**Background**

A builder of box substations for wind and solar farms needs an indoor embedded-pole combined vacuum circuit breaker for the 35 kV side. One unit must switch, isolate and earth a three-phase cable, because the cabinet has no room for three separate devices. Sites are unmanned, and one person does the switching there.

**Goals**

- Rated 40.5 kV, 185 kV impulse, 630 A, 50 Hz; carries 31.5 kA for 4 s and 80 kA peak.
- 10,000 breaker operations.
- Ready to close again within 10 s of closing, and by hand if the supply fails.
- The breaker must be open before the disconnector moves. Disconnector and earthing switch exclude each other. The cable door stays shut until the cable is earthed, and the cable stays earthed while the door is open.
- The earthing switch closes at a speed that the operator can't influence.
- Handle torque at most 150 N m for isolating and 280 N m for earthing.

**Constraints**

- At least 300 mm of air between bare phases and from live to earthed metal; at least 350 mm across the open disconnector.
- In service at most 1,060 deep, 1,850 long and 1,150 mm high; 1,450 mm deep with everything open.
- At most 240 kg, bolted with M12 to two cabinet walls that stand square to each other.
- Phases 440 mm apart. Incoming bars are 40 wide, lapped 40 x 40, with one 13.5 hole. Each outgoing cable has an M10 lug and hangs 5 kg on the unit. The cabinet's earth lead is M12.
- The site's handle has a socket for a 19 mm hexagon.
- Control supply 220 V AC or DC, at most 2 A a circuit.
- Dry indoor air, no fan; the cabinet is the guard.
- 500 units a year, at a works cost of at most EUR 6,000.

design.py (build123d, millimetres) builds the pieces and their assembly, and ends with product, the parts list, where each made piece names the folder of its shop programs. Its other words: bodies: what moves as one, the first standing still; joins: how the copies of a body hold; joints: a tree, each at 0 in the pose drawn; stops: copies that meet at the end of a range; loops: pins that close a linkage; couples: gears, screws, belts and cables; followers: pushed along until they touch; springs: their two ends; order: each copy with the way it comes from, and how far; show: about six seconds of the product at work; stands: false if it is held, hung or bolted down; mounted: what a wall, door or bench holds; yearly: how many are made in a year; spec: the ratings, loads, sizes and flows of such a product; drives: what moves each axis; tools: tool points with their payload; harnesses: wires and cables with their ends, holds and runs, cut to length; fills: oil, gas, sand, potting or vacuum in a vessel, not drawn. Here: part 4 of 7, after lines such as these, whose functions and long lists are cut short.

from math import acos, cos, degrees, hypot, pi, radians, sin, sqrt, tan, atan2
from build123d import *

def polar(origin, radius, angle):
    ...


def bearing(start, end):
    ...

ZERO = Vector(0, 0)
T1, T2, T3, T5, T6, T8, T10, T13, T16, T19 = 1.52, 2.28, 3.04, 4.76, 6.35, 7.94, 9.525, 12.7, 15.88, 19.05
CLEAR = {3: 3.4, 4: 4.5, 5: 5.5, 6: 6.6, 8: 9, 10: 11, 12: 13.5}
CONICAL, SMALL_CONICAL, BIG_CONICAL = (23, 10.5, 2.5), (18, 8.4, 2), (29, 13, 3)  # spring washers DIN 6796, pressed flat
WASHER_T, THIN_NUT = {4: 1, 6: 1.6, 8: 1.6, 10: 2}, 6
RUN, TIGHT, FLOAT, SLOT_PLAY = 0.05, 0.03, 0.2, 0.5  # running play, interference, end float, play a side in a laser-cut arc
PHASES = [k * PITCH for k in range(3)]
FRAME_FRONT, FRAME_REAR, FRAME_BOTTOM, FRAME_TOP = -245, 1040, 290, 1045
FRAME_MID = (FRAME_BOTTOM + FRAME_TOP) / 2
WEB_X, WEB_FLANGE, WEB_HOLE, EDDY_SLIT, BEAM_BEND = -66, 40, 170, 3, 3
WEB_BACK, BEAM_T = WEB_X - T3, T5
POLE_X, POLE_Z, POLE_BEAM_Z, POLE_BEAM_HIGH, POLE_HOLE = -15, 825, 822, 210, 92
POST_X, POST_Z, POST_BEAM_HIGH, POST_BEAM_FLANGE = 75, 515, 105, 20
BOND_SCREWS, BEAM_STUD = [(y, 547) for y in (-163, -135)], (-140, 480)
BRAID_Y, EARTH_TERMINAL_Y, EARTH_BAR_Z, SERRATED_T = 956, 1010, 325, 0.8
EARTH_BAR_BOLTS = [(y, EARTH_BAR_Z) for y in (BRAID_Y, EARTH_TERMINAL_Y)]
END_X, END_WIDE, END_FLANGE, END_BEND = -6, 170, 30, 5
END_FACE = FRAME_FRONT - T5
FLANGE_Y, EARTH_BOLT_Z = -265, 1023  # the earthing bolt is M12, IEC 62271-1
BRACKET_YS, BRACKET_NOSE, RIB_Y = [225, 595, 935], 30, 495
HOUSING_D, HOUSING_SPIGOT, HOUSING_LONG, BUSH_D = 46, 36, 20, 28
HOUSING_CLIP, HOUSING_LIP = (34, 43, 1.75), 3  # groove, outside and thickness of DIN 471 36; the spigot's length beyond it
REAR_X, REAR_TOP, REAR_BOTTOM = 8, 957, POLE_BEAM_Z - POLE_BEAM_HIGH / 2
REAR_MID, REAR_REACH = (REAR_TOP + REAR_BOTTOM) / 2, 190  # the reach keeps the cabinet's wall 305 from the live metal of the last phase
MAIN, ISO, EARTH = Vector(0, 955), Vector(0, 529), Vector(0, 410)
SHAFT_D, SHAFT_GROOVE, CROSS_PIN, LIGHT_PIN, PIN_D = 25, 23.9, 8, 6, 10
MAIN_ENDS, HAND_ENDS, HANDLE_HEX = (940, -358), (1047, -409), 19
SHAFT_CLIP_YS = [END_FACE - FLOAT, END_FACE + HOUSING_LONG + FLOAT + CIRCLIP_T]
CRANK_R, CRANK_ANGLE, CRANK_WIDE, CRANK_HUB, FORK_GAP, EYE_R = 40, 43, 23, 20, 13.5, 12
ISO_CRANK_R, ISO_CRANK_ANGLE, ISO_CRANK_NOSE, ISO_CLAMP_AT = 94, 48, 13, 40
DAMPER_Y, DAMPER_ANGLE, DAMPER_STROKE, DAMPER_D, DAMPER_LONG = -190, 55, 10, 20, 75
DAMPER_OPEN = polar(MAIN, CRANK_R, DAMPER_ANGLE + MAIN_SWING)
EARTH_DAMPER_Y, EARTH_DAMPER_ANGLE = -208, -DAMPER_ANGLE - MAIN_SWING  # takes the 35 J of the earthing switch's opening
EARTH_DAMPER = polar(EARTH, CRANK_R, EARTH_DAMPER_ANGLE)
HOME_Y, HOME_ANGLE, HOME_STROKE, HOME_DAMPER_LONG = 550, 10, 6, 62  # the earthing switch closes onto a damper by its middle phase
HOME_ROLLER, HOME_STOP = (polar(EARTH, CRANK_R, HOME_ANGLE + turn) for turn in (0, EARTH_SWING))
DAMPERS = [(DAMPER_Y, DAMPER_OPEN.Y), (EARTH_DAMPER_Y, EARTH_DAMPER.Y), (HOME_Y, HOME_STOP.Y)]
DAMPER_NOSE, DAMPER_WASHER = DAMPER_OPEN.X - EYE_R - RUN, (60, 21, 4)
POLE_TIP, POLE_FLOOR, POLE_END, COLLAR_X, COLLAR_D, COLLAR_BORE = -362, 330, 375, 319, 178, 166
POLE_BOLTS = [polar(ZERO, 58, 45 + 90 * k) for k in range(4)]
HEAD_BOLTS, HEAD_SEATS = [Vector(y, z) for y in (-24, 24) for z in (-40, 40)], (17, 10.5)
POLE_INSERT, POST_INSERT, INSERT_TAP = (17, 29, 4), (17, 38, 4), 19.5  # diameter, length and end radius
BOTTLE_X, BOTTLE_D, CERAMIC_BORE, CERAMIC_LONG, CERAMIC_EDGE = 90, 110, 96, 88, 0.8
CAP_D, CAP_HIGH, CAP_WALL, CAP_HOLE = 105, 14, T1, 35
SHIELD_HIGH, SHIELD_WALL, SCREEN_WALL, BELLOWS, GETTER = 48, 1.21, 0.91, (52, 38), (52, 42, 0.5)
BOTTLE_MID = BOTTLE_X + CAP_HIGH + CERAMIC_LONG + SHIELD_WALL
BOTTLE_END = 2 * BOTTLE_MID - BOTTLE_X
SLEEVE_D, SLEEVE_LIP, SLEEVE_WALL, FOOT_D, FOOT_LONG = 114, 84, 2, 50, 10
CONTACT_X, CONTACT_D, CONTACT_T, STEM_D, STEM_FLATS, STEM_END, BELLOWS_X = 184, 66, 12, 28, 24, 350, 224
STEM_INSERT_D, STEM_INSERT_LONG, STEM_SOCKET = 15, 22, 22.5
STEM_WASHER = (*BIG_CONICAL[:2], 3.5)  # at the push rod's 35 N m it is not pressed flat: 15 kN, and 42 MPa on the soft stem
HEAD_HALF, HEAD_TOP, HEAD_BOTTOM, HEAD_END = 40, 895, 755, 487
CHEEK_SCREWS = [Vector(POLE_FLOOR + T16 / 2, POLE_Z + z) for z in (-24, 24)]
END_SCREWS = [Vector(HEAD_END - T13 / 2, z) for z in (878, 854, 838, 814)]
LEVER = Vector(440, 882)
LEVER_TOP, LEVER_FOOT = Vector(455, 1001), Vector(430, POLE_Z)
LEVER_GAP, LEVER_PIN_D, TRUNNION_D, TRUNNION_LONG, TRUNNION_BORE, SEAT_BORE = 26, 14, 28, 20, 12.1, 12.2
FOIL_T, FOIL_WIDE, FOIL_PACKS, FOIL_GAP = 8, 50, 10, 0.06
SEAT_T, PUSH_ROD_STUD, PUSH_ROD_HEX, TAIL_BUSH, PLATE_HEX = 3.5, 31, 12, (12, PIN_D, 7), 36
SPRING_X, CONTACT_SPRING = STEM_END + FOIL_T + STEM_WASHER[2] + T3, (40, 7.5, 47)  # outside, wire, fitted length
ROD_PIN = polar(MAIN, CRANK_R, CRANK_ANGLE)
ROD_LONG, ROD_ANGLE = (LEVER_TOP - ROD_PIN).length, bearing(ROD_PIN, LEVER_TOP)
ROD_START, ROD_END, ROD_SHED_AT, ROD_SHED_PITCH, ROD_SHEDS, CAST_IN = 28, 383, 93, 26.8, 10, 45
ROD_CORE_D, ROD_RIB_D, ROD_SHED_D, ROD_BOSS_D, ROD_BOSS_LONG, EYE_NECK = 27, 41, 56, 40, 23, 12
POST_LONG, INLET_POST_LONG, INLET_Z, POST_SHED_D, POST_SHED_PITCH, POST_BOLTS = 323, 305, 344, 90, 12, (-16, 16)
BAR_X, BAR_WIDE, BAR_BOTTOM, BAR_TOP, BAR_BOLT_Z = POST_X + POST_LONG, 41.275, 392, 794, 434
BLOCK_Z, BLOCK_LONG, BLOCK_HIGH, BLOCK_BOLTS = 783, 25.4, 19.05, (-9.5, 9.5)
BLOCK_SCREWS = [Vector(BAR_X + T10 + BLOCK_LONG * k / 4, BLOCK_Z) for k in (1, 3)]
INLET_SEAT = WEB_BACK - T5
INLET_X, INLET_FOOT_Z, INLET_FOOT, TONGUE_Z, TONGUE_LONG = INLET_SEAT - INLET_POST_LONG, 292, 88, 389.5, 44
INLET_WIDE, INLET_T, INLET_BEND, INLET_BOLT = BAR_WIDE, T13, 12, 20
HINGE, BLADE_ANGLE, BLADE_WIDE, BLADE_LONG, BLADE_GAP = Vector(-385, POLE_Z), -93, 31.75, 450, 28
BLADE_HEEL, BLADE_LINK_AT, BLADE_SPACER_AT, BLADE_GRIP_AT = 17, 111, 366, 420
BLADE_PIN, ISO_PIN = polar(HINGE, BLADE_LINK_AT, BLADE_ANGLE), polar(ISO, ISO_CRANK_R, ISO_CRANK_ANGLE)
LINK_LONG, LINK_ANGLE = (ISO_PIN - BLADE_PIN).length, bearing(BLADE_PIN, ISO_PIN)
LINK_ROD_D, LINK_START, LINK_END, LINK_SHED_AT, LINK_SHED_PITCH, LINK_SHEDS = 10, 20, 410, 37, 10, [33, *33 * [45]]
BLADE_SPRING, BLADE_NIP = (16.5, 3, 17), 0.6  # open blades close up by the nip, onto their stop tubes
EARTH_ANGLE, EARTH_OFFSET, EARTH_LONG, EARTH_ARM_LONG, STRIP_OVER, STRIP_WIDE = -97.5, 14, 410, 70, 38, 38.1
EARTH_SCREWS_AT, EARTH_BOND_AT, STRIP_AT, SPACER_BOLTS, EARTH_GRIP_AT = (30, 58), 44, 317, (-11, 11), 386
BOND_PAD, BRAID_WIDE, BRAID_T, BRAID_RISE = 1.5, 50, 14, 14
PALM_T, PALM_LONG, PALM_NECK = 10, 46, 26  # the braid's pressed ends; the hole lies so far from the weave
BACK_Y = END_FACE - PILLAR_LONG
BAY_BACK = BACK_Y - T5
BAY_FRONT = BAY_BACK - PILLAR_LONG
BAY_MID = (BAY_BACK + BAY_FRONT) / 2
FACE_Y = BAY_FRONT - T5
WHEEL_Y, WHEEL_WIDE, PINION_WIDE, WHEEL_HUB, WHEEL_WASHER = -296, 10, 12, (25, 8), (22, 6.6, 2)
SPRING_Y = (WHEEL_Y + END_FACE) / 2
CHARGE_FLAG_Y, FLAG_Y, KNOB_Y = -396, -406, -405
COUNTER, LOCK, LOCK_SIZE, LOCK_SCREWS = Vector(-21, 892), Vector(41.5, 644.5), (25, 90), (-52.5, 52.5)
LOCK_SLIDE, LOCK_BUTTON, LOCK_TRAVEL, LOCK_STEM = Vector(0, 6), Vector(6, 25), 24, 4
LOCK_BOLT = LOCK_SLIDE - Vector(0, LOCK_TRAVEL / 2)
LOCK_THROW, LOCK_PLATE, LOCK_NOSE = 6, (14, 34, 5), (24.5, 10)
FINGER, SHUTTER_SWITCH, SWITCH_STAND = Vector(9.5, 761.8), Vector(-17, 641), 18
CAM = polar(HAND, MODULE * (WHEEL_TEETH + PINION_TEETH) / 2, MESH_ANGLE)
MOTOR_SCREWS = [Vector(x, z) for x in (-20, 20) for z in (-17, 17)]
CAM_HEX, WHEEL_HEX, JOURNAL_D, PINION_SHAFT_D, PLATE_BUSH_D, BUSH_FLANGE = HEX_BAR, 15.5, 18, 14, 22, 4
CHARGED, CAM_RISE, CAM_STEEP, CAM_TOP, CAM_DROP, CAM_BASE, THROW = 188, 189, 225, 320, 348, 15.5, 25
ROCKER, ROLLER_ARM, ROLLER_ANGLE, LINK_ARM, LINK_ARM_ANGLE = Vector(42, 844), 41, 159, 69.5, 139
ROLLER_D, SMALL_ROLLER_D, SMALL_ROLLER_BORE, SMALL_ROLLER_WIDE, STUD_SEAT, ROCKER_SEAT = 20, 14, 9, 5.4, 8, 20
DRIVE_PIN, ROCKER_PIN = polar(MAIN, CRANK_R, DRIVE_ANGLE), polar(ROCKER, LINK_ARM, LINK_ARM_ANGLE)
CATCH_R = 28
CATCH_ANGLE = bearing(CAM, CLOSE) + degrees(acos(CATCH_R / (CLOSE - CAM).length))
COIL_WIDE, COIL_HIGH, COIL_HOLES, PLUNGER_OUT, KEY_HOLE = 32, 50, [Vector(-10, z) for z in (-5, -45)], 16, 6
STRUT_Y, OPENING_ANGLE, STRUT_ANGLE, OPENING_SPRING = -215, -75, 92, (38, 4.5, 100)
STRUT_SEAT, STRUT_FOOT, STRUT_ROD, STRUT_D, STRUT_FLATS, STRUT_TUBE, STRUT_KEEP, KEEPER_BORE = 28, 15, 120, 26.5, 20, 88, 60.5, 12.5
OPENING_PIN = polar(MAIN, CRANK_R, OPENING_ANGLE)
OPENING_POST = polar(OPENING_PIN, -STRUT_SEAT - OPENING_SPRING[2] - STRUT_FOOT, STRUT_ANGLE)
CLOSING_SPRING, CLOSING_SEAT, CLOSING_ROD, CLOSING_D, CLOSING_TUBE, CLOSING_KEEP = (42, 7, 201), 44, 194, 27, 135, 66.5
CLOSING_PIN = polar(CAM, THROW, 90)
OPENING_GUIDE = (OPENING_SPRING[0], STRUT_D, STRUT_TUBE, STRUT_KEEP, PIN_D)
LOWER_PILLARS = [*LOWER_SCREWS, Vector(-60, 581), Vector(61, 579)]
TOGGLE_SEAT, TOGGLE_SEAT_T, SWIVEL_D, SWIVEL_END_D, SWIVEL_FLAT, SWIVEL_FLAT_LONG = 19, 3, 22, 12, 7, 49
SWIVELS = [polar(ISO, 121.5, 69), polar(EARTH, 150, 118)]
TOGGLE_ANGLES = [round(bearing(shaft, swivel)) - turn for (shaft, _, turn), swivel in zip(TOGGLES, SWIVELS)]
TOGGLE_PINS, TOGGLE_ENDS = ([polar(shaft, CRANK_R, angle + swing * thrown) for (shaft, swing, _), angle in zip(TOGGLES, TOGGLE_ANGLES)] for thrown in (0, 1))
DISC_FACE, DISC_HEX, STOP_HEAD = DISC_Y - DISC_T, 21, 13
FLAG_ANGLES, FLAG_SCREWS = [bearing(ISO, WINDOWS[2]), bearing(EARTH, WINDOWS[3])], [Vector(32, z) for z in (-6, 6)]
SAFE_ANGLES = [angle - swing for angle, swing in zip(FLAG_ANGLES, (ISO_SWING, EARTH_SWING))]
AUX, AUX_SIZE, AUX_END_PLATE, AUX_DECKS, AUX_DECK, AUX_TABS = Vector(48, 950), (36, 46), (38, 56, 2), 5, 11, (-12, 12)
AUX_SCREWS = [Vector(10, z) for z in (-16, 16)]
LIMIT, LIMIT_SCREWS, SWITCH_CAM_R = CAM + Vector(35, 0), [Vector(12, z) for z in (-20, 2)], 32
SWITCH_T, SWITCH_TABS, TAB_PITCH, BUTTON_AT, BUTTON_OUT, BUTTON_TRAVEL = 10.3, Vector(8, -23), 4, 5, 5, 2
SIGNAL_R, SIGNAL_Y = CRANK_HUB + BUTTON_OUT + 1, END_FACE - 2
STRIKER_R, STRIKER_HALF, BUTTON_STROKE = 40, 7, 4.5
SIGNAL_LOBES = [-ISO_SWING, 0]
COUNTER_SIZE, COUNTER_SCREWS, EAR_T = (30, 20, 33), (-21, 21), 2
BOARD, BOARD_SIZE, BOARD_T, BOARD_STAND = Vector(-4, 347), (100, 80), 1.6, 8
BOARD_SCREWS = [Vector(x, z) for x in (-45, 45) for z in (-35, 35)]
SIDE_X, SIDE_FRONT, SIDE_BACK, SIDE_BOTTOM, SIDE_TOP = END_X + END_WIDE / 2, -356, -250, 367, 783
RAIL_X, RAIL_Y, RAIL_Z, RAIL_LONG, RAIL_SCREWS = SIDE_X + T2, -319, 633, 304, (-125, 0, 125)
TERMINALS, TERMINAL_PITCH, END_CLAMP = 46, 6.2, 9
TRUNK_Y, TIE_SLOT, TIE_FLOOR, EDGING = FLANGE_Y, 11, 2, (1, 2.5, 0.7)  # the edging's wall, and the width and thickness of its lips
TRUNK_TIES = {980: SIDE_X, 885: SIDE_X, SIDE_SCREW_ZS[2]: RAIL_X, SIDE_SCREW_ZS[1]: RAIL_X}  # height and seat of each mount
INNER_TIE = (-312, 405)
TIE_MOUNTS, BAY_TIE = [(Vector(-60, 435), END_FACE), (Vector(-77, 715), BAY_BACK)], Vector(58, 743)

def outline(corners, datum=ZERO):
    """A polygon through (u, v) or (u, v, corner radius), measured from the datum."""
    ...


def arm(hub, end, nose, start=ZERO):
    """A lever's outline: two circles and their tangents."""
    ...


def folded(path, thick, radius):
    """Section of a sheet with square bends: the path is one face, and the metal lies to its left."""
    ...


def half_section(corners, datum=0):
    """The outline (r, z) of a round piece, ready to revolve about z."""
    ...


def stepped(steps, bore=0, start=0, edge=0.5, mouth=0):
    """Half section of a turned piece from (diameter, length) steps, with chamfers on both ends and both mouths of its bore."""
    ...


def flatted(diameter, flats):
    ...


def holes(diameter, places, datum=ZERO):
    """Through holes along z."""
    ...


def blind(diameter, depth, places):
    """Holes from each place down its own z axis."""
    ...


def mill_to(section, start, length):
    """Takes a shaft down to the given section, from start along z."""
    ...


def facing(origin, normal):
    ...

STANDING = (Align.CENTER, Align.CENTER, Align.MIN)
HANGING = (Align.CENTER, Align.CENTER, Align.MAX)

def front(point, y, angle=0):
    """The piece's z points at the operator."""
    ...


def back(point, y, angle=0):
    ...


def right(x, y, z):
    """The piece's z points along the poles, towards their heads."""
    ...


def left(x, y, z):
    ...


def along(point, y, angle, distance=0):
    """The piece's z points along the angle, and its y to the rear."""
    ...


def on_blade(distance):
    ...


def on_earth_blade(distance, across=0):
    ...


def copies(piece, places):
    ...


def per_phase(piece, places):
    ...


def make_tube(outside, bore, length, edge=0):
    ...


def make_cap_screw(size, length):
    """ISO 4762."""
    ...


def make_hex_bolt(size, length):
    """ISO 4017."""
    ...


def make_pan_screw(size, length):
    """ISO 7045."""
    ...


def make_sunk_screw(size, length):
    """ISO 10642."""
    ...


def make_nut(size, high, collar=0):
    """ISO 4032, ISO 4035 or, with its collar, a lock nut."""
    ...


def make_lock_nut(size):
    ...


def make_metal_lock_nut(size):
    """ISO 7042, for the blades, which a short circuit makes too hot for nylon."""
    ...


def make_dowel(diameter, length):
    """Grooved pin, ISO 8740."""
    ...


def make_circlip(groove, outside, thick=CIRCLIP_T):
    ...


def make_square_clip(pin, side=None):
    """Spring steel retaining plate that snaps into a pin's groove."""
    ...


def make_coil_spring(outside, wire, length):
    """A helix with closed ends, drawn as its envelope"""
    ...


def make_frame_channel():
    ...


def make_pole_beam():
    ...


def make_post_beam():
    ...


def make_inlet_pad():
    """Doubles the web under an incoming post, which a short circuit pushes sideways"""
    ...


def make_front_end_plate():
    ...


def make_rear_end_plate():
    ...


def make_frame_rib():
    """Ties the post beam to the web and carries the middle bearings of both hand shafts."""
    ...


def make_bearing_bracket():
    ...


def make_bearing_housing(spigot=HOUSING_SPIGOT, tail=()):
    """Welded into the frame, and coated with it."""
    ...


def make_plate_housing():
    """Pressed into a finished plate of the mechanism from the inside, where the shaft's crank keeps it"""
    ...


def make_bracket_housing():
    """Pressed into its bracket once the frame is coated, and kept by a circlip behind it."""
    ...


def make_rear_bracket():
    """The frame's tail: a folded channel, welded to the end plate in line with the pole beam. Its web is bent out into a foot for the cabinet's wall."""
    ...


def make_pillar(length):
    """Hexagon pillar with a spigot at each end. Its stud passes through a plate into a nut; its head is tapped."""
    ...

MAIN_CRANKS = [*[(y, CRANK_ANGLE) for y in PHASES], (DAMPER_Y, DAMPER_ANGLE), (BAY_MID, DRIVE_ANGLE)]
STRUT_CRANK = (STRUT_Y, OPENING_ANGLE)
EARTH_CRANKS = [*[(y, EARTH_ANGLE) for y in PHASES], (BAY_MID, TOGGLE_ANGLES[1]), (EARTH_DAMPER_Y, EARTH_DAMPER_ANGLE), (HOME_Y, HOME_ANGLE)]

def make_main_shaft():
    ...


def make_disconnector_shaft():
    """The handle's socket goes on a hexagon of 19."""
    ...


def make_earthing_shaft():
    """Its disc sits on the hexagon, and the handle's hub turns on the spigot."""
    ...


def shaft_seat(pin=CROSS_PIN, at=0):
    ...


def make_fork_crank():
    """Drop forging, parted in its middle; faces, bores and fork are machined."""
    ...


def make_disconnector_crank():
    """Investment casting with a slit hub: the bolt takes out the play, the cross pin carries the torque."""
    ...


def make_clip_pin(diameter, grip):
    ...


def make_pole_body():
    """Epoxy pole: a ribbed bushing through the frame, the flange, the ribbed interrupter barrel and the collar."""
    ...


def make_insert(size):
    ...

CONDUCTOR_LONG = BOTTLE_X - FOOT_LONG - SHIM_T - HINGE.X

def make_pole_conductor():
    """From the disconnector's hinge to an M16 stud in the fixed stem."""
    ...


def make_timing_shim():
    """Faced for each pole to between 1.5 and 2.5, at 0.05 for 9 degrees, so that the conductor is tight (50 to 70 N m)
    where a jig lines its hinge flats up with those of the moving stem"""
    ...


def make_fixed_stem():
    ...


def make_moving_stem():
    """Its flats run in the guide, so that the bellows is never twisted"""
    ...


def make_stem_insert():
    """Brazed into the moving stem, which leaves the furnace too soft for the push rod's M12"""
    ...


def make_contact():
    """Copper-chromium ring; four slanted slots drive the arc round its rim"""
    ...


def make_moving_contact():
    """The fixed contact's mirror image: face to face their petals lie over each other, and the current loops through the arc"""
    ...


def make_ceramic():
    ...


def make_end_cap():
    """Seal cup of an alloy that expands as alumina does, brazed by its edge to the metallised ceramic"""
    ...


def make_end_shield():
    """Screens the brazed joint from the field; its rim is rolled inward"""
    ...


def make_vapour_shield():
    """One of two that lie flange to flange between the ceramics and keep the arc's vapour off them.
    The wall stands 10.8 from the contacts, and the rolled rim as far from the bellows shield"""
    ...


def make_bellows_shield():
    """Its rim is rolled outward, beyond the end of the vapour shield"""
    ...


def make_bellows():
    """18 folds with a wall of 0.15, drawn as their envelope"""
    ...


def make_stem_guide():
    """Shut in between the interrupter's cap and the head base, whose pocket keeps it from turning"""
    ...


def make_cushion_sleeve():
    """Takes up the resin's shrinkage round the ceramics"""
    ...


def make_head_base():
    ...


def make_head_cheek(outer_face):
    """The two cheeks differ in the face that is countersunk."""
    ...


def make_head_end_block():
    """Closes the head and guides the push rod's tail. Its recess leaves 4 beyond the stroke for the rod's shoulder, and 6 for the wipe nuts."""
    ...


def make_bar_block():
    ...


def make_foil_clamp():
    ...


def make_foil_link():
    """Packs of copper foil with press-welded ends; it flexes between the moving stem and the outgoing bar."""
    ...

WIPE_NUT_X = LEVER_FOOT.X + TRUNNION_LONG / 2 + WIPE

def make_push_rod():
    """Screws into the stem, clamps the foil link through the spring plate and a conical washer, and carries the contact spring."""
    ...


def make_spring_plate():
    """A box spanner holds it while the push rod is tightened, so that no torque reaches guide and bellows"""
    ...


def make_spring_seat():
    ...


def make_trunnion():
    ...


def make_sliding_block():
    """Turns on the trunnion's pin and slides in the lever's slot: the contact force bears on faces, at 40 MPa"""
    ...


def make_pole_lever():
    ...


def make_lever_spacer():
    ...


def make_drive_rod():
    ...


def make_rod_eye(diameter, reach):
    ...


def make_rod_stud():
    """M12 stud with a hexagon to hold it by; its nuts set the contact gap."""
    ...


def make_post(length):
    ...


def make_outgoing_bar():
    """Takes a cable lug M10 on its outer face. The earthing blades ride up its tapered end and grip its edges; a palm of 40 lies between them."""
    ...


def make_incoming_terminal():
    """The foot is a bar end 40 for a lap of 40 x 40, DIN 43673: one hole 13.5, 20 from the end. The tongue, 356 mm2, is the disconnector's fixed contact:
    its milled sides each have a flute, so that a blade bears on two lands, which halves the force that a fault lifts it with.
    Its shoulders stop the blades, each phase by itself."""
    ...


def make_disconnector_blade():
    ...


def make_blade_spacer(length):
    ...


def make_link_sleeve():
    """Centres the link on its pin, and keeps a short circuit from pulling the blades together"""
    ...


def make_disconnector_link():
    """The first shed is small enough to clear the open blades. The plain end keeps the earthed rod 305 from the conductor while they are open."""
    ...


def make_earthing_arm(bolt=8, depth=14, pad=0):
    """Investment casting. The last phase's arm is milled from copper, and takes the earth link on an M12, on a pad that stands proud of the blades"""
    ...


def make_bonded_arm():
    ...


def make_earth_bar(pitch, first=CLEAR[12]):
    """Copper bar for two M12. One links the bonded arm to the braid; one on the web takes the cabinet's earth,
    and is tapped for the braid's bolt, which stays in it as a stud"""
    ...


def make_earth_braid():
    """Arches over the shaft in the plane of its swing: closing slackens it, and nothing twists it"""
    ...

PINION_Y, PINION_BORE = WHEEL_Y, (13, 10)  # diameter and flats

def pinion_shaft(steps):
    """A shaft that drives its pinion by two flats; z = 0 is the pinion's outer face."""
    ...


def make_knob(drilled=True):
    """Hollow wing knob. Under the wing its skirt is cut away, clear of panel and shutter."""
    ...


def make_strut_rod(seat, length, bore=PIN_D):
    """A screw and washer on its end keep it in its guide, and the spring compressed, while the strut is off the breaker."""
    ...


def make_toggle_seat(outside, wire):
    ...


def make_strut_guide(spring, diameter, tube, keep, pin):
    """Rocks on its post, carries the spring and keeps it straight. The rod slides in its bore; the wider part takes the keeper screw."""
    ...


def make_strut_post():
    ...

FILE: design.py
def make_din_rail():
    """Hat rail 35 x 7.5, IEC 60715."""
    with BuildPart() as rail:
        extrude(Plane.XZ * folded([(-17.5, 6.5), (-13.5, 6.5), (-13.5, 0), (13.5, 0), (13.5, 6.5), (17.5, 6.5)], 1, 0.5), RAIL_LONG / 2, both=True)
        with BuildSketch():
            with GridLocations(0, 25, 1, 11):
                SlotOverall(15, 5.3, rotation=90)
        extrude(amount=1, mode=Mode.SUBTRACT)
    return rail.part


def rail_block(upper_half):
    """Outline of a block on the hat rail, with its foot hooked behind both lips; v = 0 is the rail's back."""
    half = [(17.55, 7.5), (17.55, 6.4), (16, 6.4), (16, 3.5), (21.25, 3.5), *upper_half]
    return outline(half + [(-u, v) for u, v in half[::-1]])


TERMINAL_MOUTH = 22


def make_terminal_block():
    with BuildPart() as block:
        extrude(rail_block([(21.25, 29), (15, 32), (13, 41)]), TERMINAL_PITCH)
        chamfer([e for e in block.edges().group_by(Axis.Z)[-1] if e.center().Y > 10], 0.5)
        blind(4, 8, [facing((side * 21.25, TERMINAL_MOUTH, TERMINAL_PITCH / 2), (side, 0, 0)) for side in (-1, 1)])
        blind(4, 6, [facing((u, 41, TERMINAL_PITCH / 2), (0, 1, 0)) for u in (-8, 8)])
    return block.part


def make_end_clamp():
    with BuildPart() as clamp:
        extrude(rail_block([(21.25, 20), (12, 35)]), END_CLAMP)
    return clamp.part


def make_tie_mount():
    """Saddle for a cable tie"""
    with BuildPart() as mount:
        with Locations((0, -5)):
            Box(16, 24, 7, align=STANDING)
        fillet(mount.edges().filter_by(Axis.Z), 3)
        with Locations((0, -TIE_SLOT, 3.5)):
            Box(16, 6, 2.5, mode=Mode.SUBTRACT)
        with Locations((0, 0, 7)):
            CounterBoreHole(CLEAR[5] / 2, 5.2, 7 - TIE_FLOOR)
    return mount.part


AUX_TAB_PLACES = [(x, side, 7 + AUX_DECK * k) for side in (1, -1) for x in AUX_TABS for k in range(AUX_DECKS)]


def make_auxiliary_switch():
    """Rotary switch of five decks, each with a make and a break contact on 4.8 tabs."""
    wide, high = AUX_SIZE
    with BuildPart() as switch:
        with BuildSketch():
            RectangleRounded(wide, high, 2)
        extrude(amount=AUX_DECKS * AUX_DECK + 3)
        with BuildSketch():
            RectangleRounded(*AUX_END_PLATE[:2], 2)
        extrude(amount=AUX_END_PLATE[2])
        with Locations((wide / 2, 0, 30)):
            Box(1, 14, 40, mode=Mode.SUBTRACT)
        with Locations(*[(x, side * high / 2, z) for x, side, z in AUX_TAB_PLACES]):
            Box(0.8, 14, 4.8)
        blind(6.1, 12, [facing((0, 0, 0), (0, 0, -1))])
        blind(4, 8, [facing(p, (0, 0, -1)) for p in AUX_SCREWS])
    return switch.part


RECEPTACLE_LONG = 20


def make_receptacle():
    """Insulated push-on receptacle 4.8."""
    with BuildPart() as sleeve:
        with BuildSketch():
            RectangleRounded(4.5, 9, 1.5)
        extrude(amount=12)
        Cylinder(2.2, RECEPTACLE_LONG, align=STANDING)
        Box(0.8 - TIGHT, 4.8, 7.5, align=STANDING, mode=Mode.SUBTRACT)
    return sleeve.part


AUX_FORK_Y = WHEEL_Y + 1 + T3


def make_auxiliary_spindle():
    with BuildPart() as spindle:
        revolve(stepped([(8, AUX_FORK_Y - BAY_BACK - 2 * FLOAT), (6, 12)], start=FLOAT, edge=0.3), Axis.Z)
        mill_to(flatted(20, 6), 0, T3)
        blind(4, 8, [facing((0, 0, FLOAT), (0, 0, -1))])
    return spindle.part


def make_auxiliary_fork():
    with BuildPart() as lever:
        extrude(outline([(-8, -8, 7), (34, -8, 2), (34, 8, 2), (-8, 8, 7)]), T3)
        extrude(arm(3.1, Vector(34, 0), 3.1, Vector(21, 0)), T3, mode=Mode.SUBTRACT)
        extrude(flatted(8.1, 6.1), T3, mode=Mode.SUBTRACT)
    return lever.part


def make_gear_motor():
    """Worm gearbox with its motor hanging below; its freewheel lets the cam run ahead on closing"""
    with BuildPart() as motor:
        with BuildSketch():
            RectangleRounded(52, 48, 5)
        extrude(amount=50)
        with Locations(facing((-12, -22, 26), (0, -1, 0))):
            Cylinder(24, 84, align=STANDING)
        blind(PINION_SHAFT_D + 0.1, 20, [facing((0, 0, 0), (0, 0, -1))])
        blind(4, 8, [facing(p, (0, 0, -1)) for p in MOTOR_SCREWS])
    return motor.part


def make_motor_shaft():
    with BuildPart() as shaft:
        pinion_shaft([(PINION_SHAFT_D - RUN, PINION_Y - PINION_WIDE - BAY_BACK + 20)])
    return shaft.part


def make_solenoid():
    """Push solenoid; the origin lies on its mounting face, level with its top"""
    with BuildPart() as coil:
        Box(COIL_WIDE, COIL_HIGH, COIL_WIDE, align=(Align.CENTER, Align.MAX, Align.MIN))
        fillet(coil.edges().filter_by(Axis.X), 2)
        blind(6.1, 30, [facing((0, 0, COIL_WIDE / 2), (0, 1, 0))])
        holes(CLEAR[4], COIL_HOLES)
    return coil.part


def make_plunger():
    return make_tube(6, 0, 30 + PLUNGER_OUT, 0.3)


def make_limit_switch():
    """Micro switch; the origin lies on its mounting face, where the button comes out."""
    with BuildPart() as switch:
        extrude(outline([(0, -23, 2), (16, -23, 2), (16, 5, 2), (0, 5, 2)]), SWITCH_T)
        holes(3.2, LIMIT_SCREWS)
        blind(4.1, 4 + BUTTON_STROKE, [facing((0, 0, BUTTON_AT), (-1, 0, 0))])
    return switch.part


def make_switch_button():
    with BuildPart() as button:
        revolve(half_section([(0, -4), (2, -4), (2, BUTTON_OUT, 1.5), (0, BUTTON_OUT)]), Axis.Z)
    return button.part

def make_signal_cam():
    """Presses its switch when the disconnector is fully open"""
    with BuildPart() as cam:
        extrude(arm(CRANK_HUB, Vector(SIGNAL_R - BUTTON_OUT + BUTTON_TRAVEL - EYE_R, 0), EYE_R), T13)
        shaft_seat(LIGHT_PIN, T13 / 2)
    return cam.part


def make_signal_striker():
    """Meets its switch's button head on in the last 3 degrees, when the earthing blades are already on the bars"""
    with BuildPart() as striker:
        with BuildSketch():
            Circle(CRANK_HUB)
            SlotCenterPoint((STRIKER_R / 2 + 2, 0), (0, 0), 2 * STRIKER_HALF)
        extrude(amount=T13)
        shaft_seat(LIGHT_PIN, T13 / 2)
    return striker.part


def make_damper(length):
    """Hydraulic shock absorber M20 x 1.5; z = 0 is its nose"""
    with BuildPart() as body:
        revolve(stepped([(DAMPER_D, length)], start=-length), Axis.Z)
        blind(8.1, 30, [(0, 0, 0)])
    return body.part


def make_damper_rod():
    return make_tube(8, 0, 32, 0.5)


def make_flanged_unit(size, ears):
    """A bought box with two fixing ears for M3."""
    with BuildPart() as unit:
        Box(*size, align=STANDING)
        fillet(unit.edges().filter_by(Axis.Z), 1.5)
        extrude(arm(4.5, ears[1], 4.5, ears[0]), EAR_T)
        holes(CLEAR[3], ears)
        with Locations((0, 0, size[2])):
            Box(size[0] - 8, 10, 1, mode=Mode.SUBTRACT)
    return unit.part


def make_panel_lock():
    """Electromagnetic lock with a test button, a slide and a keyhole; z = 0 is the panel's back."""
    with BuildPart() as lock:
        with Locations((0, 0, -20)):
            Box(*LOCK_SIZE, 23, align=STANDING)
        Box(12, LOCK_SCREWS[1] * 2 + 10, 4, align=HANGING)
        holes(4, [(0, z) for z in LOCK_SCREWS])
        with BuildSketch(Plane.XY.offset(3)):
            with Locations(LOCK_BOLT):
                SlotCenterToCenter(LOCK_TRAVEL, LOCK_STEM, rotation=90)
            with Locations((2, -31)):
                Circle(3.5)
                SlotOverall(14, 2.5, rotation=90)
            with Locations(LOCK_BUTTON, (-LOCK_BUTTON.X, LOCK_BUTTON.Y)):
                Circle(LOCK_STEM / 2)
        extrude(amount=-5, mode=Mode.SUBTRACT)
        with BuildSketch(Plane.XY.offset(RUN - FLOAT)):
            with Locations(LOCK_BOLT):
                Rectangle(LOCK_PLATE[0] + LOCK_THROW + FLOAT, LOCK_PLATE[1] + 2 * RUN)
                Rectangle(LOCK_NOSE[0], LOCK_NOSE[1] + 2 * RUN, align=(Align.MAX, Align.CENTER))
        extrude(amount=-LOCK_PLATE[2] - 2 * RUN, mode=Mode.SUBTRACT)
    return lock.part


LOCK_RAMP = Vector(LOCK_THROW, LOCK_TRAVEL)


def make_lock_bolt():
    """The slide's stem runs down its slanted slot and draws it out of the shutter"""
    with BuildPart() as bolt:
        with BuildSketch():
            RectangleRounded(*LOCK_NOSE, 1.5, align=(Align.MAX, Align.CENTER))
            with Locations((-LOCK_THROW / 2, 0)):
                Rectangle(*LOCK_PLATE[:2])
                SlotCenterToCenter(LOCK_RAMP.length, LOCK_STEM + 2 * RUN, rotation=bearing(ZERO, LOCK_RAMP), mode=Mode.SUBTRACT)
        extrude(amount=-LOCK_PLATE[2])
    return bolt.part


def make_lock_slide():
    with BuildPart() as slide:
        Box(13, 12, 7, align=STANDING)
        fillet(slide.edges().group_by(Axis.Z)[-1], 1.5)
        Cylinder(LOCK_STEM / 2, 8, align=HANGING)
    return slide.part


def make_lock_button():
    with BuildPart() as button:
        revolve(stepped([(LOCK_STEM, 5), (7, 4)], start=-5), Axis.Z)
    return button.part


def make_rectifier_board():
    with BuildPart() as board:
        Box(*BOARD_SIZE, BOARD_T, align=STANDING)
        holes(3.2, BOARD_SCREWS)
    return board.part


if __name__ == "__main__":
    on_pole = lambda x: right(x, 0, POLE_Z)
    against_pole = lambda x: left(x, 0, POLE_Z)
    both_sides = lambda point, half, angle=0: [front(point, -half, angle), back(point, half, angle)]
    twin = lambda point, gap, angle=0, y=0, thick=T5: [front(point, y - gap / 2, angle), front(point, y + gap / 2 + thick, angle)]
    in_plates = lambda shaft: [back(shaft, BAY_BACK), front(shaft, BAY_FRONT)]
    cross_pin = lambda shaft, y, angle: along(shaft, y, angle + 90, -CRANK_HUB)
    on_arm = lambda y, lift: along(on_earth_blade(EARTH_BOND_AT, BLADE_WIDE / 2), y, EARTH_ANGLE + 90, lift)
    blade_out, earth_out, lever_out = BLADE_GAP / 2 + T6, BAR_WIDE / 2 + T6, LEVER_GAP / 2 + T5
    sprung = BLADE_SPRING[2]
    long_pillar = END_FACE - BAY_FRONT
    frame_seats = [*[back(shaft, END_FACE) for shaft in (MAIN, ISO, EARTH)],
                   *[back(shaft, RIB_Y - T5) for shaft in (ISO, EARTH)], *[front(shaft, FRAME_REAR + T5) for shaft in (ISO, EARTH)]]
    bracket_seats, plate_seats = [front(MAIN, y) for y in BRACKET_YS], [front(MAIN, BACK_Y), *[back(shaft, FACE_Y) for shaft in (ISO, EARTH)]]
    fork_cranks = [*[(MAIN, y, angle) for y, angle in MAIN_CRANKS], (ISO, BAY_MID, TOGGLE_ANGLES[0]), (EARTH, BAY_MID, TOGGLE_ANGLES[1]), (MAIN, *STRUT_CRANK),
                   *[(EARTH, *crank) for crank in EARTH_CRANKS[-2:]]]
    inserts = [*[left(POLE_X, 0, POLE_Z) * Rot(0, 180, 0) * Pos(p) for p in POLE_BOLTS], *[against_pole(POLE_FLOOR) * Pos(p) for p in HEAD_BOLTS]]
    post_ends = [(right, POST_X, POST_Z), (left, BAR_X, POST_Z), (left, INLET_SEAT, INLET_Z), (right, INLET_X, INLET_Z)]
    cam_roller, damper_roller = polar(ROCKER, ROLLER_ARM, ROLLER_ANGLE), polar(MAIN, CRANK_R, DAMPER_ANGLE)
    crank_pins = [*[(p, y) for y in PHASES for p in (ROD_PIN, ISO_PIN)], (damper_roller, DAMPER_Y), *[(p, BAY_MID) for p in (DRIVE_PIN, *TOGGLE_PINS)],
                  (OPENING_PIN, STRUT_Y), (EARTH_DAMPER, EARTH_DAMPER_Y), (HOME_ROLLER, HOME_Y)]
    rod_ends = [along(OPENING_PIN, STRUT_Y, STRUT_ANGLE + 180, STRUT_ROD), along(CLOSING_PIN, SPRING_Y, -90, CLOSING_ROD)]
    catch_roller = polar(CAM, CATCH_R, CATCH_ANGLE + CHARGED)
    toggles = [(pin, swivel, bearing(pin, swivel)) for pin, swivel in zip(TOGGLE_PINS, SWIVELS)]
    toggle_seats = [[along(pin, BAY_MID, angle, TOGGLE_SEAT - TOGGLE_SEAT_T), along(swivel, BAY_MID, angle + 180, SWIVEL_FLAT)] for pin, swivel, angle in toggles]
    on_rail = lambda z: Location(Plane(origin=(RAIL_X, RAIL_Y, z), x_dir=(0, -1, 0), z_dir=(0, 0, 1)))
    aux_tabs = [(AUX + Vector(x, side * AUX_SIZE[1] / 2), BAY_BACK - z, side) for x, side, z in AUX_TAB_PLACES]
    washer_8, washer_10 = make_tube(16, 8.4, WASHER_T[8]), make_tube(20, 10.5, WASHER_T[10])
    conical, conical_t = make_tube(*CONICAL), CONICAL[2]
    small_conical, small_conical_t = make_tube(*SMALL_CONICAL), SMALL_CONICAL[2]
    big_conical, big_conical_t = make_tube(*BIG_CONICAL), BIG_CONICAL[2]
    lead_pads = [right(WEB_X + T10 + PALM_T, *EARTH_BAR_BOLTS[0]), right(WEB_X + T10, *EARTH_BAR_BOLTS[1]),
                 on_arm(BRAID_Y, BOND_PAD - PALM_T) * Rot(180, 0, 0), on_arm(PHASES[2], BOND_PAD + T10)]
    lead_heads = [left(INLET_SEAT, *EARTH_BAR_BOLTS[0]), left(WEB_BACK, *EARTH_BAR_BOLTS[1]), on_arm(BRAID_Y, BOND_PAD + T10), lead_pads[3] * Pos(0, 0, big_conical_t)]
    blade_roots, spacer_bolts = [on_earth_blade(at) for at in EARTH_SCREWS_AT], [on_earth_blade(STRIP_AT + at) for at in SPACER_BOLTS]
    on_strip = lambda lift: along(on_earth_blade(STRIP_AT, -BLADE_WIDE / 2 - T10), 0, EARTH_ANGLE - 90, lift)
    under_shutter = front(SHUTTER_SWITCH, FACE_Y - SWITCH_STAND, -90)
    pole_feet = [left(POLE_X - BEAM_T, 0, POLE_Z) * Pos(p) for p in POLE_BOLTS]
    post_feet = [*[left(POST_X - BEAM_T, 0, POST_Z + z) for z in POST_BOLTS], *[right(WEB_X, 0, INLET_Z + z) for z in POST_BOLTS]]
    damper_seats = [seat for place in DAMPERS for seat in (right(WEB_X, *place), left(WEB_BACK, *place))]
    signal_cams = list(zip((ISO, EARTH), SIGNAL_LOBES))
    shaft_flags, safe_flags = ([front(shaft, DISC_FACE, angle) for shaft, angle in zip((ISO, EARTH), angles)] for angles in (FLAG_ANGLES, SAFE_ANGLES))
    shaft_tips = [front(CAM, CHARGE_FLAG_Y - T2), front(ROCKER, FLAG_Y - T2), back(AUX, AUX_FORK_Y)]
    tie_mounts = [*[front(*mount) for mount in TIE_MOUNTS], front(BAY_TIE, BAY_BACK), left(SIDE_X, *INNER_TIE), *[right(x, TRUNK_Y, z) for z, x in TRUNK_TIES.items()]]
    knob = make_knob()

    assembly = Compound(children=[
        right(WEB_BACK, 0, FRAME_MID) * make_frame_channel(),  # Frame channel-1
        right(POLE_X, 0, POLE_BEAM_Z) * make_pole_beam(),  # Pole beam-1
        right(POST_X, 0, POST_Z) * make_post_beam(),  # Post beam-1
        front(Vector(END_X, FRAME_MID), FRAME_FRONT) * make_front_end_plate(),  # Front end plate-1
        front(ISO, FRAME_REAR + T5) * make_rear_end_plate(),  # Rear end plate-1
        right(REAR_X, FRAME_REAR + T5, REAR_MID) * make_rear_bracket(),  # Rear bracket-1
        front(ISO, RIB_Y) * make_frame_rib(),  # Frame rib-1
        *per_phase(make_inlet_pad(), [left(WEB_BACK, 0, INLET_Z)]),  # Inlet pad
        *copies(make_bearing_bracket(), bracket_seats),  # Bearing bracket
        *copies(make_bearing_housing(), frame_seats),  # Bearing housing
        *copies(make_bracket_housing(), bracket_seats),  # Bracket housing
        *copies(make_circlip(*HOUSING_CLIP), [back(MAIN, y + RUN, 180) for y in BRACKET_YS]),  # Housing circlip
        *copies(make_plate_housing(), plate_seats),  # Plate housing
        *copies(make_tube(BUSH_D, SHAFT_D, HOUSING_LONG, 0.4), frame_seats + bracket_seats + plate_seats),  # Shaft bush
        *copies(make_pillar(long_pillar), [front(p, END_FACE) for p in LOWER_PILLARS]),  # Long pillar
        *copies(make_lock_nut(8), [back(p, FRAME_FRONT) for p in LOWER_PILLARS]),  # Long pillar nut
        left(END_X - END_WIDE / 2, FLANGE_Y, EARTH_BOLT_Z) * Rot(0, 0, 30) * make_hex_bolt(12, 30),  # Frame earthing bolt-1
        right(END_X - END_WIDE / 2 + T5, FLANGE_Y, EARTH_BOLT_Z) * Rot(0, 0, 30) * make_nut(12, 10.8),  # Frame earthing nut-1
        *copies(make_hex_bolt(5, 8), [right(POST_X, y, z) for y, z in BOND_SCREWS]),  # Beam bonding bolt
        left(POST_X - BEAM_T, *BEAM_STUD) * make_hex_bolt(8, 25),  # Beam earthing bolt-1
        right(POST_X, *BEAM_STUD) * washer_8,  # Beam earthing washer-1
        right(POST_X + WASHER_T[8], *BEAM_STUD) * make_nut(8, 6.8),  # Beam earthing nut-1
        along(Vector(WEB_X, EARTH_BAR_Z), BRAID_Y, 0) * make_earth_bar(EARTH_TERMINAL_Y - BRAID_Y, 12),  # Earth bar-1
        on_arm(PHASES[2], BOND_PAD) * make_earth_bar(BRAID_Y - PHASES[2]),  # Earth link-1
        front(EARTH, BRAID_Y) * make_earth_braid(),  # Earth braid-1
        *copies(big_conical, lead_pads),  # Earth lead washer
        *copies(make_hex_bolt(12, 45), lead_heads),  # Earth lead bolt
        *copies(make_nut(12, 10.8), [pad * Pos(0, 0, big_conical_t) for pad in lead_pads[:3]]),  # Earth lead nut
        *copies(make_tube(15, 8.4, SERRATED_T), [on_arm(y, 0) for y in PHASES[:2]]),  # Earth lock washer

        front(MAIN, MAIN_ENDS[0]) * make_main_shaft(),  # Main shaft-1
        front(ISO, HAND_ENDS[0]) * make_disconnector_shaft(),  # Disconnector shaft-1
        front(EARTH, HAND_ENDS[0]) * make_earthing_shaft(),  # Earthing shaft-1
        *copies(make_circlip(SHAFT_GROOVE, 31), [front(shaft, y) for shaft in (MAIN, ISO, EARTH) for y in SHAFT_CLIP_YS]),  # Shaft circlip
        *copies(make_fork_crank(), [front(*crank) for crank in fork_cranks]),  # Fork crank
        *copies(make_dowel(CROSS_PIN, 2 * CRANK_HUB), [cross_pin(*crank) for crank in fork_cranks]),  # Fork crank pin
        *copies(make_damper(DAMPER_LONG), [right(DAMPER_NOSE, *place) for place in DAMPERS[:2]]),  # Damper
        *copies(make_damper_rod(), [left(DAMPER_OPEN.X - ROLLER_D / 2 + out, *place) for out, place in zip((DAMPER_STROKE, 0), DAMPERS)]),  # Damper rod
        right(HOME_STOP.X - EYE_R - RUN, *DAMPERS[2]) * make_damper(HOME_DAMPER_LONG),  # Closing damper-1
        left(HOME_STOP.X - ROLLER_D / 2 + HOME_STROKE, *DAMPERS[2]) * make_damper_rod(),  # Closing damper rod-1
        *copies(make_tube(*DAMPER_WASHER), damper_seats),  # Damper washer
        *copies(make_nut(DAMPER_D, THIN_NUT), [seat * Pos(0, 0, DAMPER_WASHER[2]) for seat in damper_seats]),  # Damper nut
        back(OPENING_POST, FRAME_FRONT) * make_strut_post(),  # Strut post-1
        back(OPENING_POST, STRUT_Y + STRUT_FLATS / 2 + FLOAT) * make_square_clip(PIN_D),  # Strut clip-1
        along(OPENING_POST, STRUT_Y, STRUT_ANGLE) * make_strut_guide(*OPENING_GUIDE),  # Strut guide-1
        along(OPENING_POST, STRUT_Y, STRUT_ANGLE, STRUT_FOOT) * make_coil_spring(*OPENING_SPRING),  # Opening spring-1
        along(OPENING_PIN, STRUT_Y, STRUT_ANGLE + 180, STRUT_SEAT - TOGGLE_SEAT_T) * make_toggle_seat(*OPENING_SPRING[:2]),  # Strut seat-1
        along(OPENING_PIN, STRUT_Y, STRUT_ANGLE + 180) * make_strut_rod(STRUT_SEAT, STRUT_ROD),  # Strut rod-1
        *copies(make_tube(12, 6.4, WASHER_T[6]), rod_ends),  # Keeper washer
        *copies(make_cap_screw(6, 12), [end * Pos(0, 0, WASHER_T[6]) for end in rod_ends]),  # Keeper screw

        *per_phase(make_pole_body(), [on_pole(POLE_X)]),  # Pole body
        *per_phase(make_insert(POLE_INSERT), inserts),  # Insert
        *per_phase(make_insert(POST_INSERT), [place(x, 0, z + step) for place, x, z in post_ends for step in POST_BOLTS]),  # Post insert
        *per_phase(make_pole_conductor(), [on_pole(HINGE.X)]),  # Pole conductor
        *per_phase(make_timing_shim(), [on_pole(HINGE.X + CONDUCTOR_LONG)]),  # Timing shim
        *per_phase(make_fixed_stem(), [on_pole(BOTTLE_X - FOOT_LONG)]),  # Fixed stem
        *per_phase(make_moving_stem(), [on_pole(CONTACT_X + CONTACT_T)]),  # Moving stem
        *per_phase(make_stem_insert(), [on_pole(STEM_END - STEM_SOCKET)]),  # Stem insert
        *per_phase(make_contact(), [on_pole(CONTACT_X - CONTACT_T)]),  # Contact
        *per_phase(make_moving_contact(), [against_pole(CONTACT_X + CONTACT_T)]),  # Moving contact
        *per_phase(make_end_cap(), [on_pole(BOTTLE_X), against_pole(BOTTLE_END)]),  # End cap
        *per_phase(make_ceramic(), [on_pole(BOTTLE_X + CAP_HIGH), on_pole(BOTTLE_MID + SHIELD_WALL)]),  # Ceramic
        *per_phase(make_end_shield(), [on_pole(BOTTLE_X + CAP_WALL), against_pole(BOTTLE_END - CAP_WALL)]),  # End shield
        *per_phase(make_tube(*GETTER), [on_pole(BOTTLE_X + CAP_WALL)]),  # Getter
        *per_phase(make_vapour_shield(), [on_pole(BOTTLE_MID - SHIELD_HIGH), against_pole(BOTTLE_MID + SHIELD_HIGH)]),  # Vapour shield
        *per_phase(make_bellows_shield(), [on_pole(BELLOWS_X - SCREEN_WALL)]),  # Bellows shield
        *per_phase(make_bellows(), [on_pole(BELLOWS_X)]),  # Bellows
        *per_phase(make_stem_guide(), [on_pole(BOTTLE_END)]),  # Stem guide
        *per_phase(make_cushion_sleeve(), [on_pole(BOTTLE_X)]),  # Cushion sleeve

        *per_phase(make_head_base(), [on_pole(POLE_FLOOR)]),  # Head base
        *per_phase(conical, pole_feet),  # Pole washer
        *per_phase(make_cap_screw(10, 20), [foot * Pos(0, 0, conical_t) for foot in pole_feet]),  # Pole screw
        *per_phase(make_cap_screw(10, 20), [on_pole(POLE_FLOOR + T16 - HEAD_SEATS[1]) * Pos(p) for p in HEAD_BOLTS]),  # Head screw
        *per_phase(make_head_cheek(T5), [front(LEVER, T5 - HEAD_HALF)]),  # Front head cheek
        *per_phase(make_head_cheek(0), [front(LEVER, HEAD_HALF)]),  # Rear head cheek
        *per_phase(make_cap_screw(8, 16), [place for p in CHEEK_SCREWS for place in both_sides(p, HEAD_HALF)]),  # Cheek screw
        *per_phase(make_head_end_block(), [on_pole(HEAD_END - T13)]),  # Head end block
        *per_phase(make_tube(*TAIL_BUSH, 0.3), [on_pole(HEAD_END - TAIL_BUSH[2])]),  # Tail bush
        *per_phase(make_pan_screw(6, 12), [place for p in END_SCREWS for place in both_sides(p, HEAD_HALF)]),  # End block screw
        *per_phase(make_bar_block(), [right(BAR_X + T10, 0, BLOCK_Z)]),  # Bar block
        *per_phase(make_sunk_screw(5, 12), [place for p in BLOCK_SCREWS for place in both_sides(p, HEAD_HALF)]),  # Bar block screw
        *per_phase(make_foil_link(), [on_pole(STEM_END)]),  # Foil link
        *per_phase(make_foil_clamp(), [left(BAR_X - FOIL_T, 0, BLOCK_Z)]),  # Foil clamp
        *per_phase(small_conical, [right(BAR_X + T10 + BLOCK_LONG, y, BLOCK_Z) for y in BLOCK_BOLTS]),  # Foil clamp washer
        *per_phase(make_cap_screw(8, 55), [right(BAR_X + T10 + BLOCK_LONG + small_conical_t, y, BLOCK_Z) for y in BLOCK_BOLTS]),  # Foil clamp screw
        *per_phase(make_tube(*STEM_WASHER), [on_pole(STEM_END + FOIL_T)]),  # Foil washer
        *per_phase(make_spring_plate(), [on_pole(SPRING_X - T3)]),  # Spring plate
        *per_phase(make_push_rod(), [on_pole(SPRING_X)]),  # Push rod
        *per_phase(make_coil_spring(*CONTACT_SPRING), [on_pole(SPRING_X)]),  # Contact spring
        *per_phase(make_spring_seat(), [on_pole(SPRING_X + CONTACT_SPRING[2])]),  # Spring seat
        *per_phase(make_nut(12, THIN_NUT), [on_pole(WIPE_NUT_X), on_pole(WIPE_NUT_X + THIN_NUT)]),  # Wipe nut
        *per_phase(make_trunnion(), [front(LEVER_FOOT, 0), front(LEVER_TOP, 0, ROD_ANGLE)]),  # Trunnion
        *per_phase(make_square_clip(PIN_D), [*both_sides(LEVER_FOOT, lever_out + FLOAT), *both_sides(LEVER_TOP, lever_out + FLOAT, -15)]),  # Trunnion clip
        *per_phase(make_pole_lever(), twin(LEVER, LEVER_GAP)),  # Pole lever
        *per_phase(make_sliding_block(), twin(LEVER_FOOT, LEVER_GAP, bearing(LEVER, LEVER_FOOT))),  # Sliding block
        *per_phase(make_lever_spacer(), both_sides(LEVER, lever_out + FLOAT)),  # Lever spacer
        *per_phase(make_clip_pin(LEVER_PIN_D, 2 * HEAD_HALF), [front(LEVER, 0)]),  # Lever pin
        *per_phase(make_square_clip(LEVER_PIN_D), both_sides(LEVER, HEAD_HALF + FLOAT, 32)),  # Lever clip
        *per_phase(make_drive_rod(), [along(ROD_PIN, 0, ROD_ANGLE, ROD_START)]),  # Drive rod
        *per_phase(make_rod_eye(EYE_NECK, ROD_START), [along(ROD_PIN, 0, ROD_ANGLE)]),  # Rod eye
        *per_phase(make_rod_stud(), [along(ROD_PIN, 0, ROD_ANGLE, ROD_END)]),  # Rod stud
        *per_phase(make_nut(12, THIN_NUT), [along(ROD_PIN, 0, ROD_ANGLE, at) for at in (ROD_LONG - TRUNNION_LONG / 2 - THIN_NUT, ROD_LONG + TRUNNION_LONG / 2)]),  # Rod nut
        *copies(make_clip_pin(PIN_D, CRANK_WIDE), [front(*pin) for pin in crank_pins]),  # Crank pin
        *copies(make_square_clip(PIN_D), [Pos(0, y, 0) * place for p, y in crank_pins for place in both_sides(p, CRANK_WIDE / 2 + FLOAT)]),  # Crank clip

        *per_phase(make_post(POST_LONG), [right(POST_X, 0, POST_Z)]),  # Outgoing post
        *per_phase(make_post(INLET_POST_LONG), [left(INLET_SEAT, 0, INLET_Z)]),  # Incoming post
        *per_phase(conical, post_feet),  # Post washer
        *per_phase(make_cap_screw(10, 20), [foot * Pos(0, 0, conical_t) for foot in post_feet[:2]]),  # Post screw
        *per_phase(make_cap_screw(10, 25), [foot * Pos(0, 0, conical_t) for foot in post_feet[2:]]),  # Inlet screw
        *per_phase(make_outgoing_bar(), [right(BAR_X, 0, POST_Z)]),  # Outgoing bar
        *per_phase(make_incoming_terminal(), [left(INLET_X, 0, INLET_Z)]),  # Incoming terminal
        *per_phase(conical, [*[right(BAR_X + T10, 0, POST_Z + z) for z in POST_BOLTS], *[left(INLET_X - INLET_T, 0, INLET_Z + z) for z in POST_BOLTS]]),  # Terminal washer
        *per_phase(make_cap_screw(10, 25), [right(BAR_X + T10 + conical_t, 0, POST_Z + z) for z in POST_BOLTS]),  # Terminal screw
        *per_phase(make_cap_screw(10, 30), [left(INLET_X - INLET_T - conical_t, 0, INLET_Z + z) for z in POST_BOLTS]),  # Incoming terminal screw
        *per_phase(conical, [right(BAR_X + T10, 0, BAR_BOLT_Z)]),  # Cable washer
        *per_phase(make_cap_screw(10, 35), [right(BAR_X + T10 + conical_t, 0, BAR_BOLT_Z)]),  # Cable screw

        *per_phase(make_nut(10, 8.4), [left(BAR_X, 0, BAR_BOLT_Z)]),  # Cable nut

        *per_phase(make_disconnector_blade(), twin(HINGE, BLADE_GAP, BLADE_ANGLE, thick=T6)),  # Disconnector blade
        *per_phase(make_hex_bolt(10, 75), [back(HINGE, blade_out)]),  # Hinge bolt
        *per_phase(make_coil_spring(*BLADE_SPRING), [front(HINGE, -blade_out), back(on_blade(BLADE_GRIP_AT), blade_out), front(on_earth_blade(EARTH_GRIP_AT), -earth_out)]),  # Blade spring
        *per_phase(washer_10, [front(HINGE, -blade_out - sprung)]),  # Hinge washer
        *per_phase(make_metal_lock_nut(10), [front(HINGE, -blade_out - sprung - WASHER_T[10])]),  # Hinge nut
        *per_phase(make_blade_spacer(BLADE_GAP), [front(on_blade(BLADE_SPACER_AT), BLADE_GAP / 2)]),  # Blade spacer
        *per_phase(make_blade_spacer(BLADE_GAP - BLADE_NIP), [back(on_blade(BLADE_GRIP_AT), -BLADE_GAP / 2)]),  # Blade stop tube
        *per_phase(make_hex_bolt(8, 55), [front(on_blade(BLADE_SPACER_AT), -blade_out)]),  # Blade spacer bolt
        *per_phase(make_hex_bolt(8, 70), [front(on_blade(BLADE_GRIP_AT), -blade_out)]),  # Blade grip bolt
        *per_phase(washer_8, [back(on_blade(BLADE_GRIP_AT), blade_out + sprung), front(on_earth_blade(EARTH_GRIP_AT), -earth_out - sprung)]),  # Grip washer
        *per_phase(make_metal_lock_nut(8), [back(on_blade(BLADE_SPACER_AT), blade_out), back(on_blade(BLADE_GRIP_AT), blade_out + sprung + WASHER_T[8])]),  # Blade nut
        *per_phase(make_clip_pin(PIN_D, 2 * blade_out), [front(BLADE_PIN, 0)]),  # Blade pin
        *per_phase(make_link_sleeve(), both_sides(BLADE_PIN, T13 / 2 + FLOAT)),  # Link sleeve
        *per_phase(make_square_clip(PIN_D), both_sides(BLADE_PIN, blade_out + FLOAT, -12)),  # Blade clip
        *per_phase(make_disconnector_link(), [along(BLADE_PIN, 0, LINK_ANGLE, LINK_START)]),  # Disconnector link
        *per_phase(make_rod_eye(EYE_NECK, LINK_START), [along(BLADE_PIN, 0, LINK_ANGLE)]),  # Link eye
        *per_phase(make_rod_eye(LINK_ROD_D, LINK_LONG - LINK_END), [along(ISO_PIN, 0, LINK_ANGLE + 180)]),  # Link rod
        *per_phase(make_disconnector_crank(), [front(ISO, 0, ISO_CRANK_ANGLE)]),  # Disconnector crank
        *per_phase(make_hex_bolt(8, 40), [along(polar(ISO, ISO_CLAMP_AT, ISO_CRANK_ANGLE), 0, ISO_CRANK_ANGLE + 90, ISO_CRANK_NOSE)]),  # Crank clamp bolt
        *per_phase(make_lock_nut(8), [along(polar(ISO, ISO_CLAMP_AT, ISO_CRANK_ANGLE), 0, ISO_CRANK_ANGLE - 90, ISO_CRANK_NOSE)]),  # Crank clamp nut
        *per_phase(make_dowel(CROSS_PIN, 2 * CRANK_HUB), [cross_pin(ISO, 0, ISO_CRANK_ANGLE), cross_pin(EARTH, 0, EARTH_ANGLE)]),  # Hub pin

        *copies(make_earthing_arm(), [front(EARTH, y, EARTH_ANGLE) for y in PHASES[:2]]),  # Earthing arm
        front(EARTH, PHASES[2], EARTH_ANGLE) * make_bonded_arm(),  # Bonded arm-1
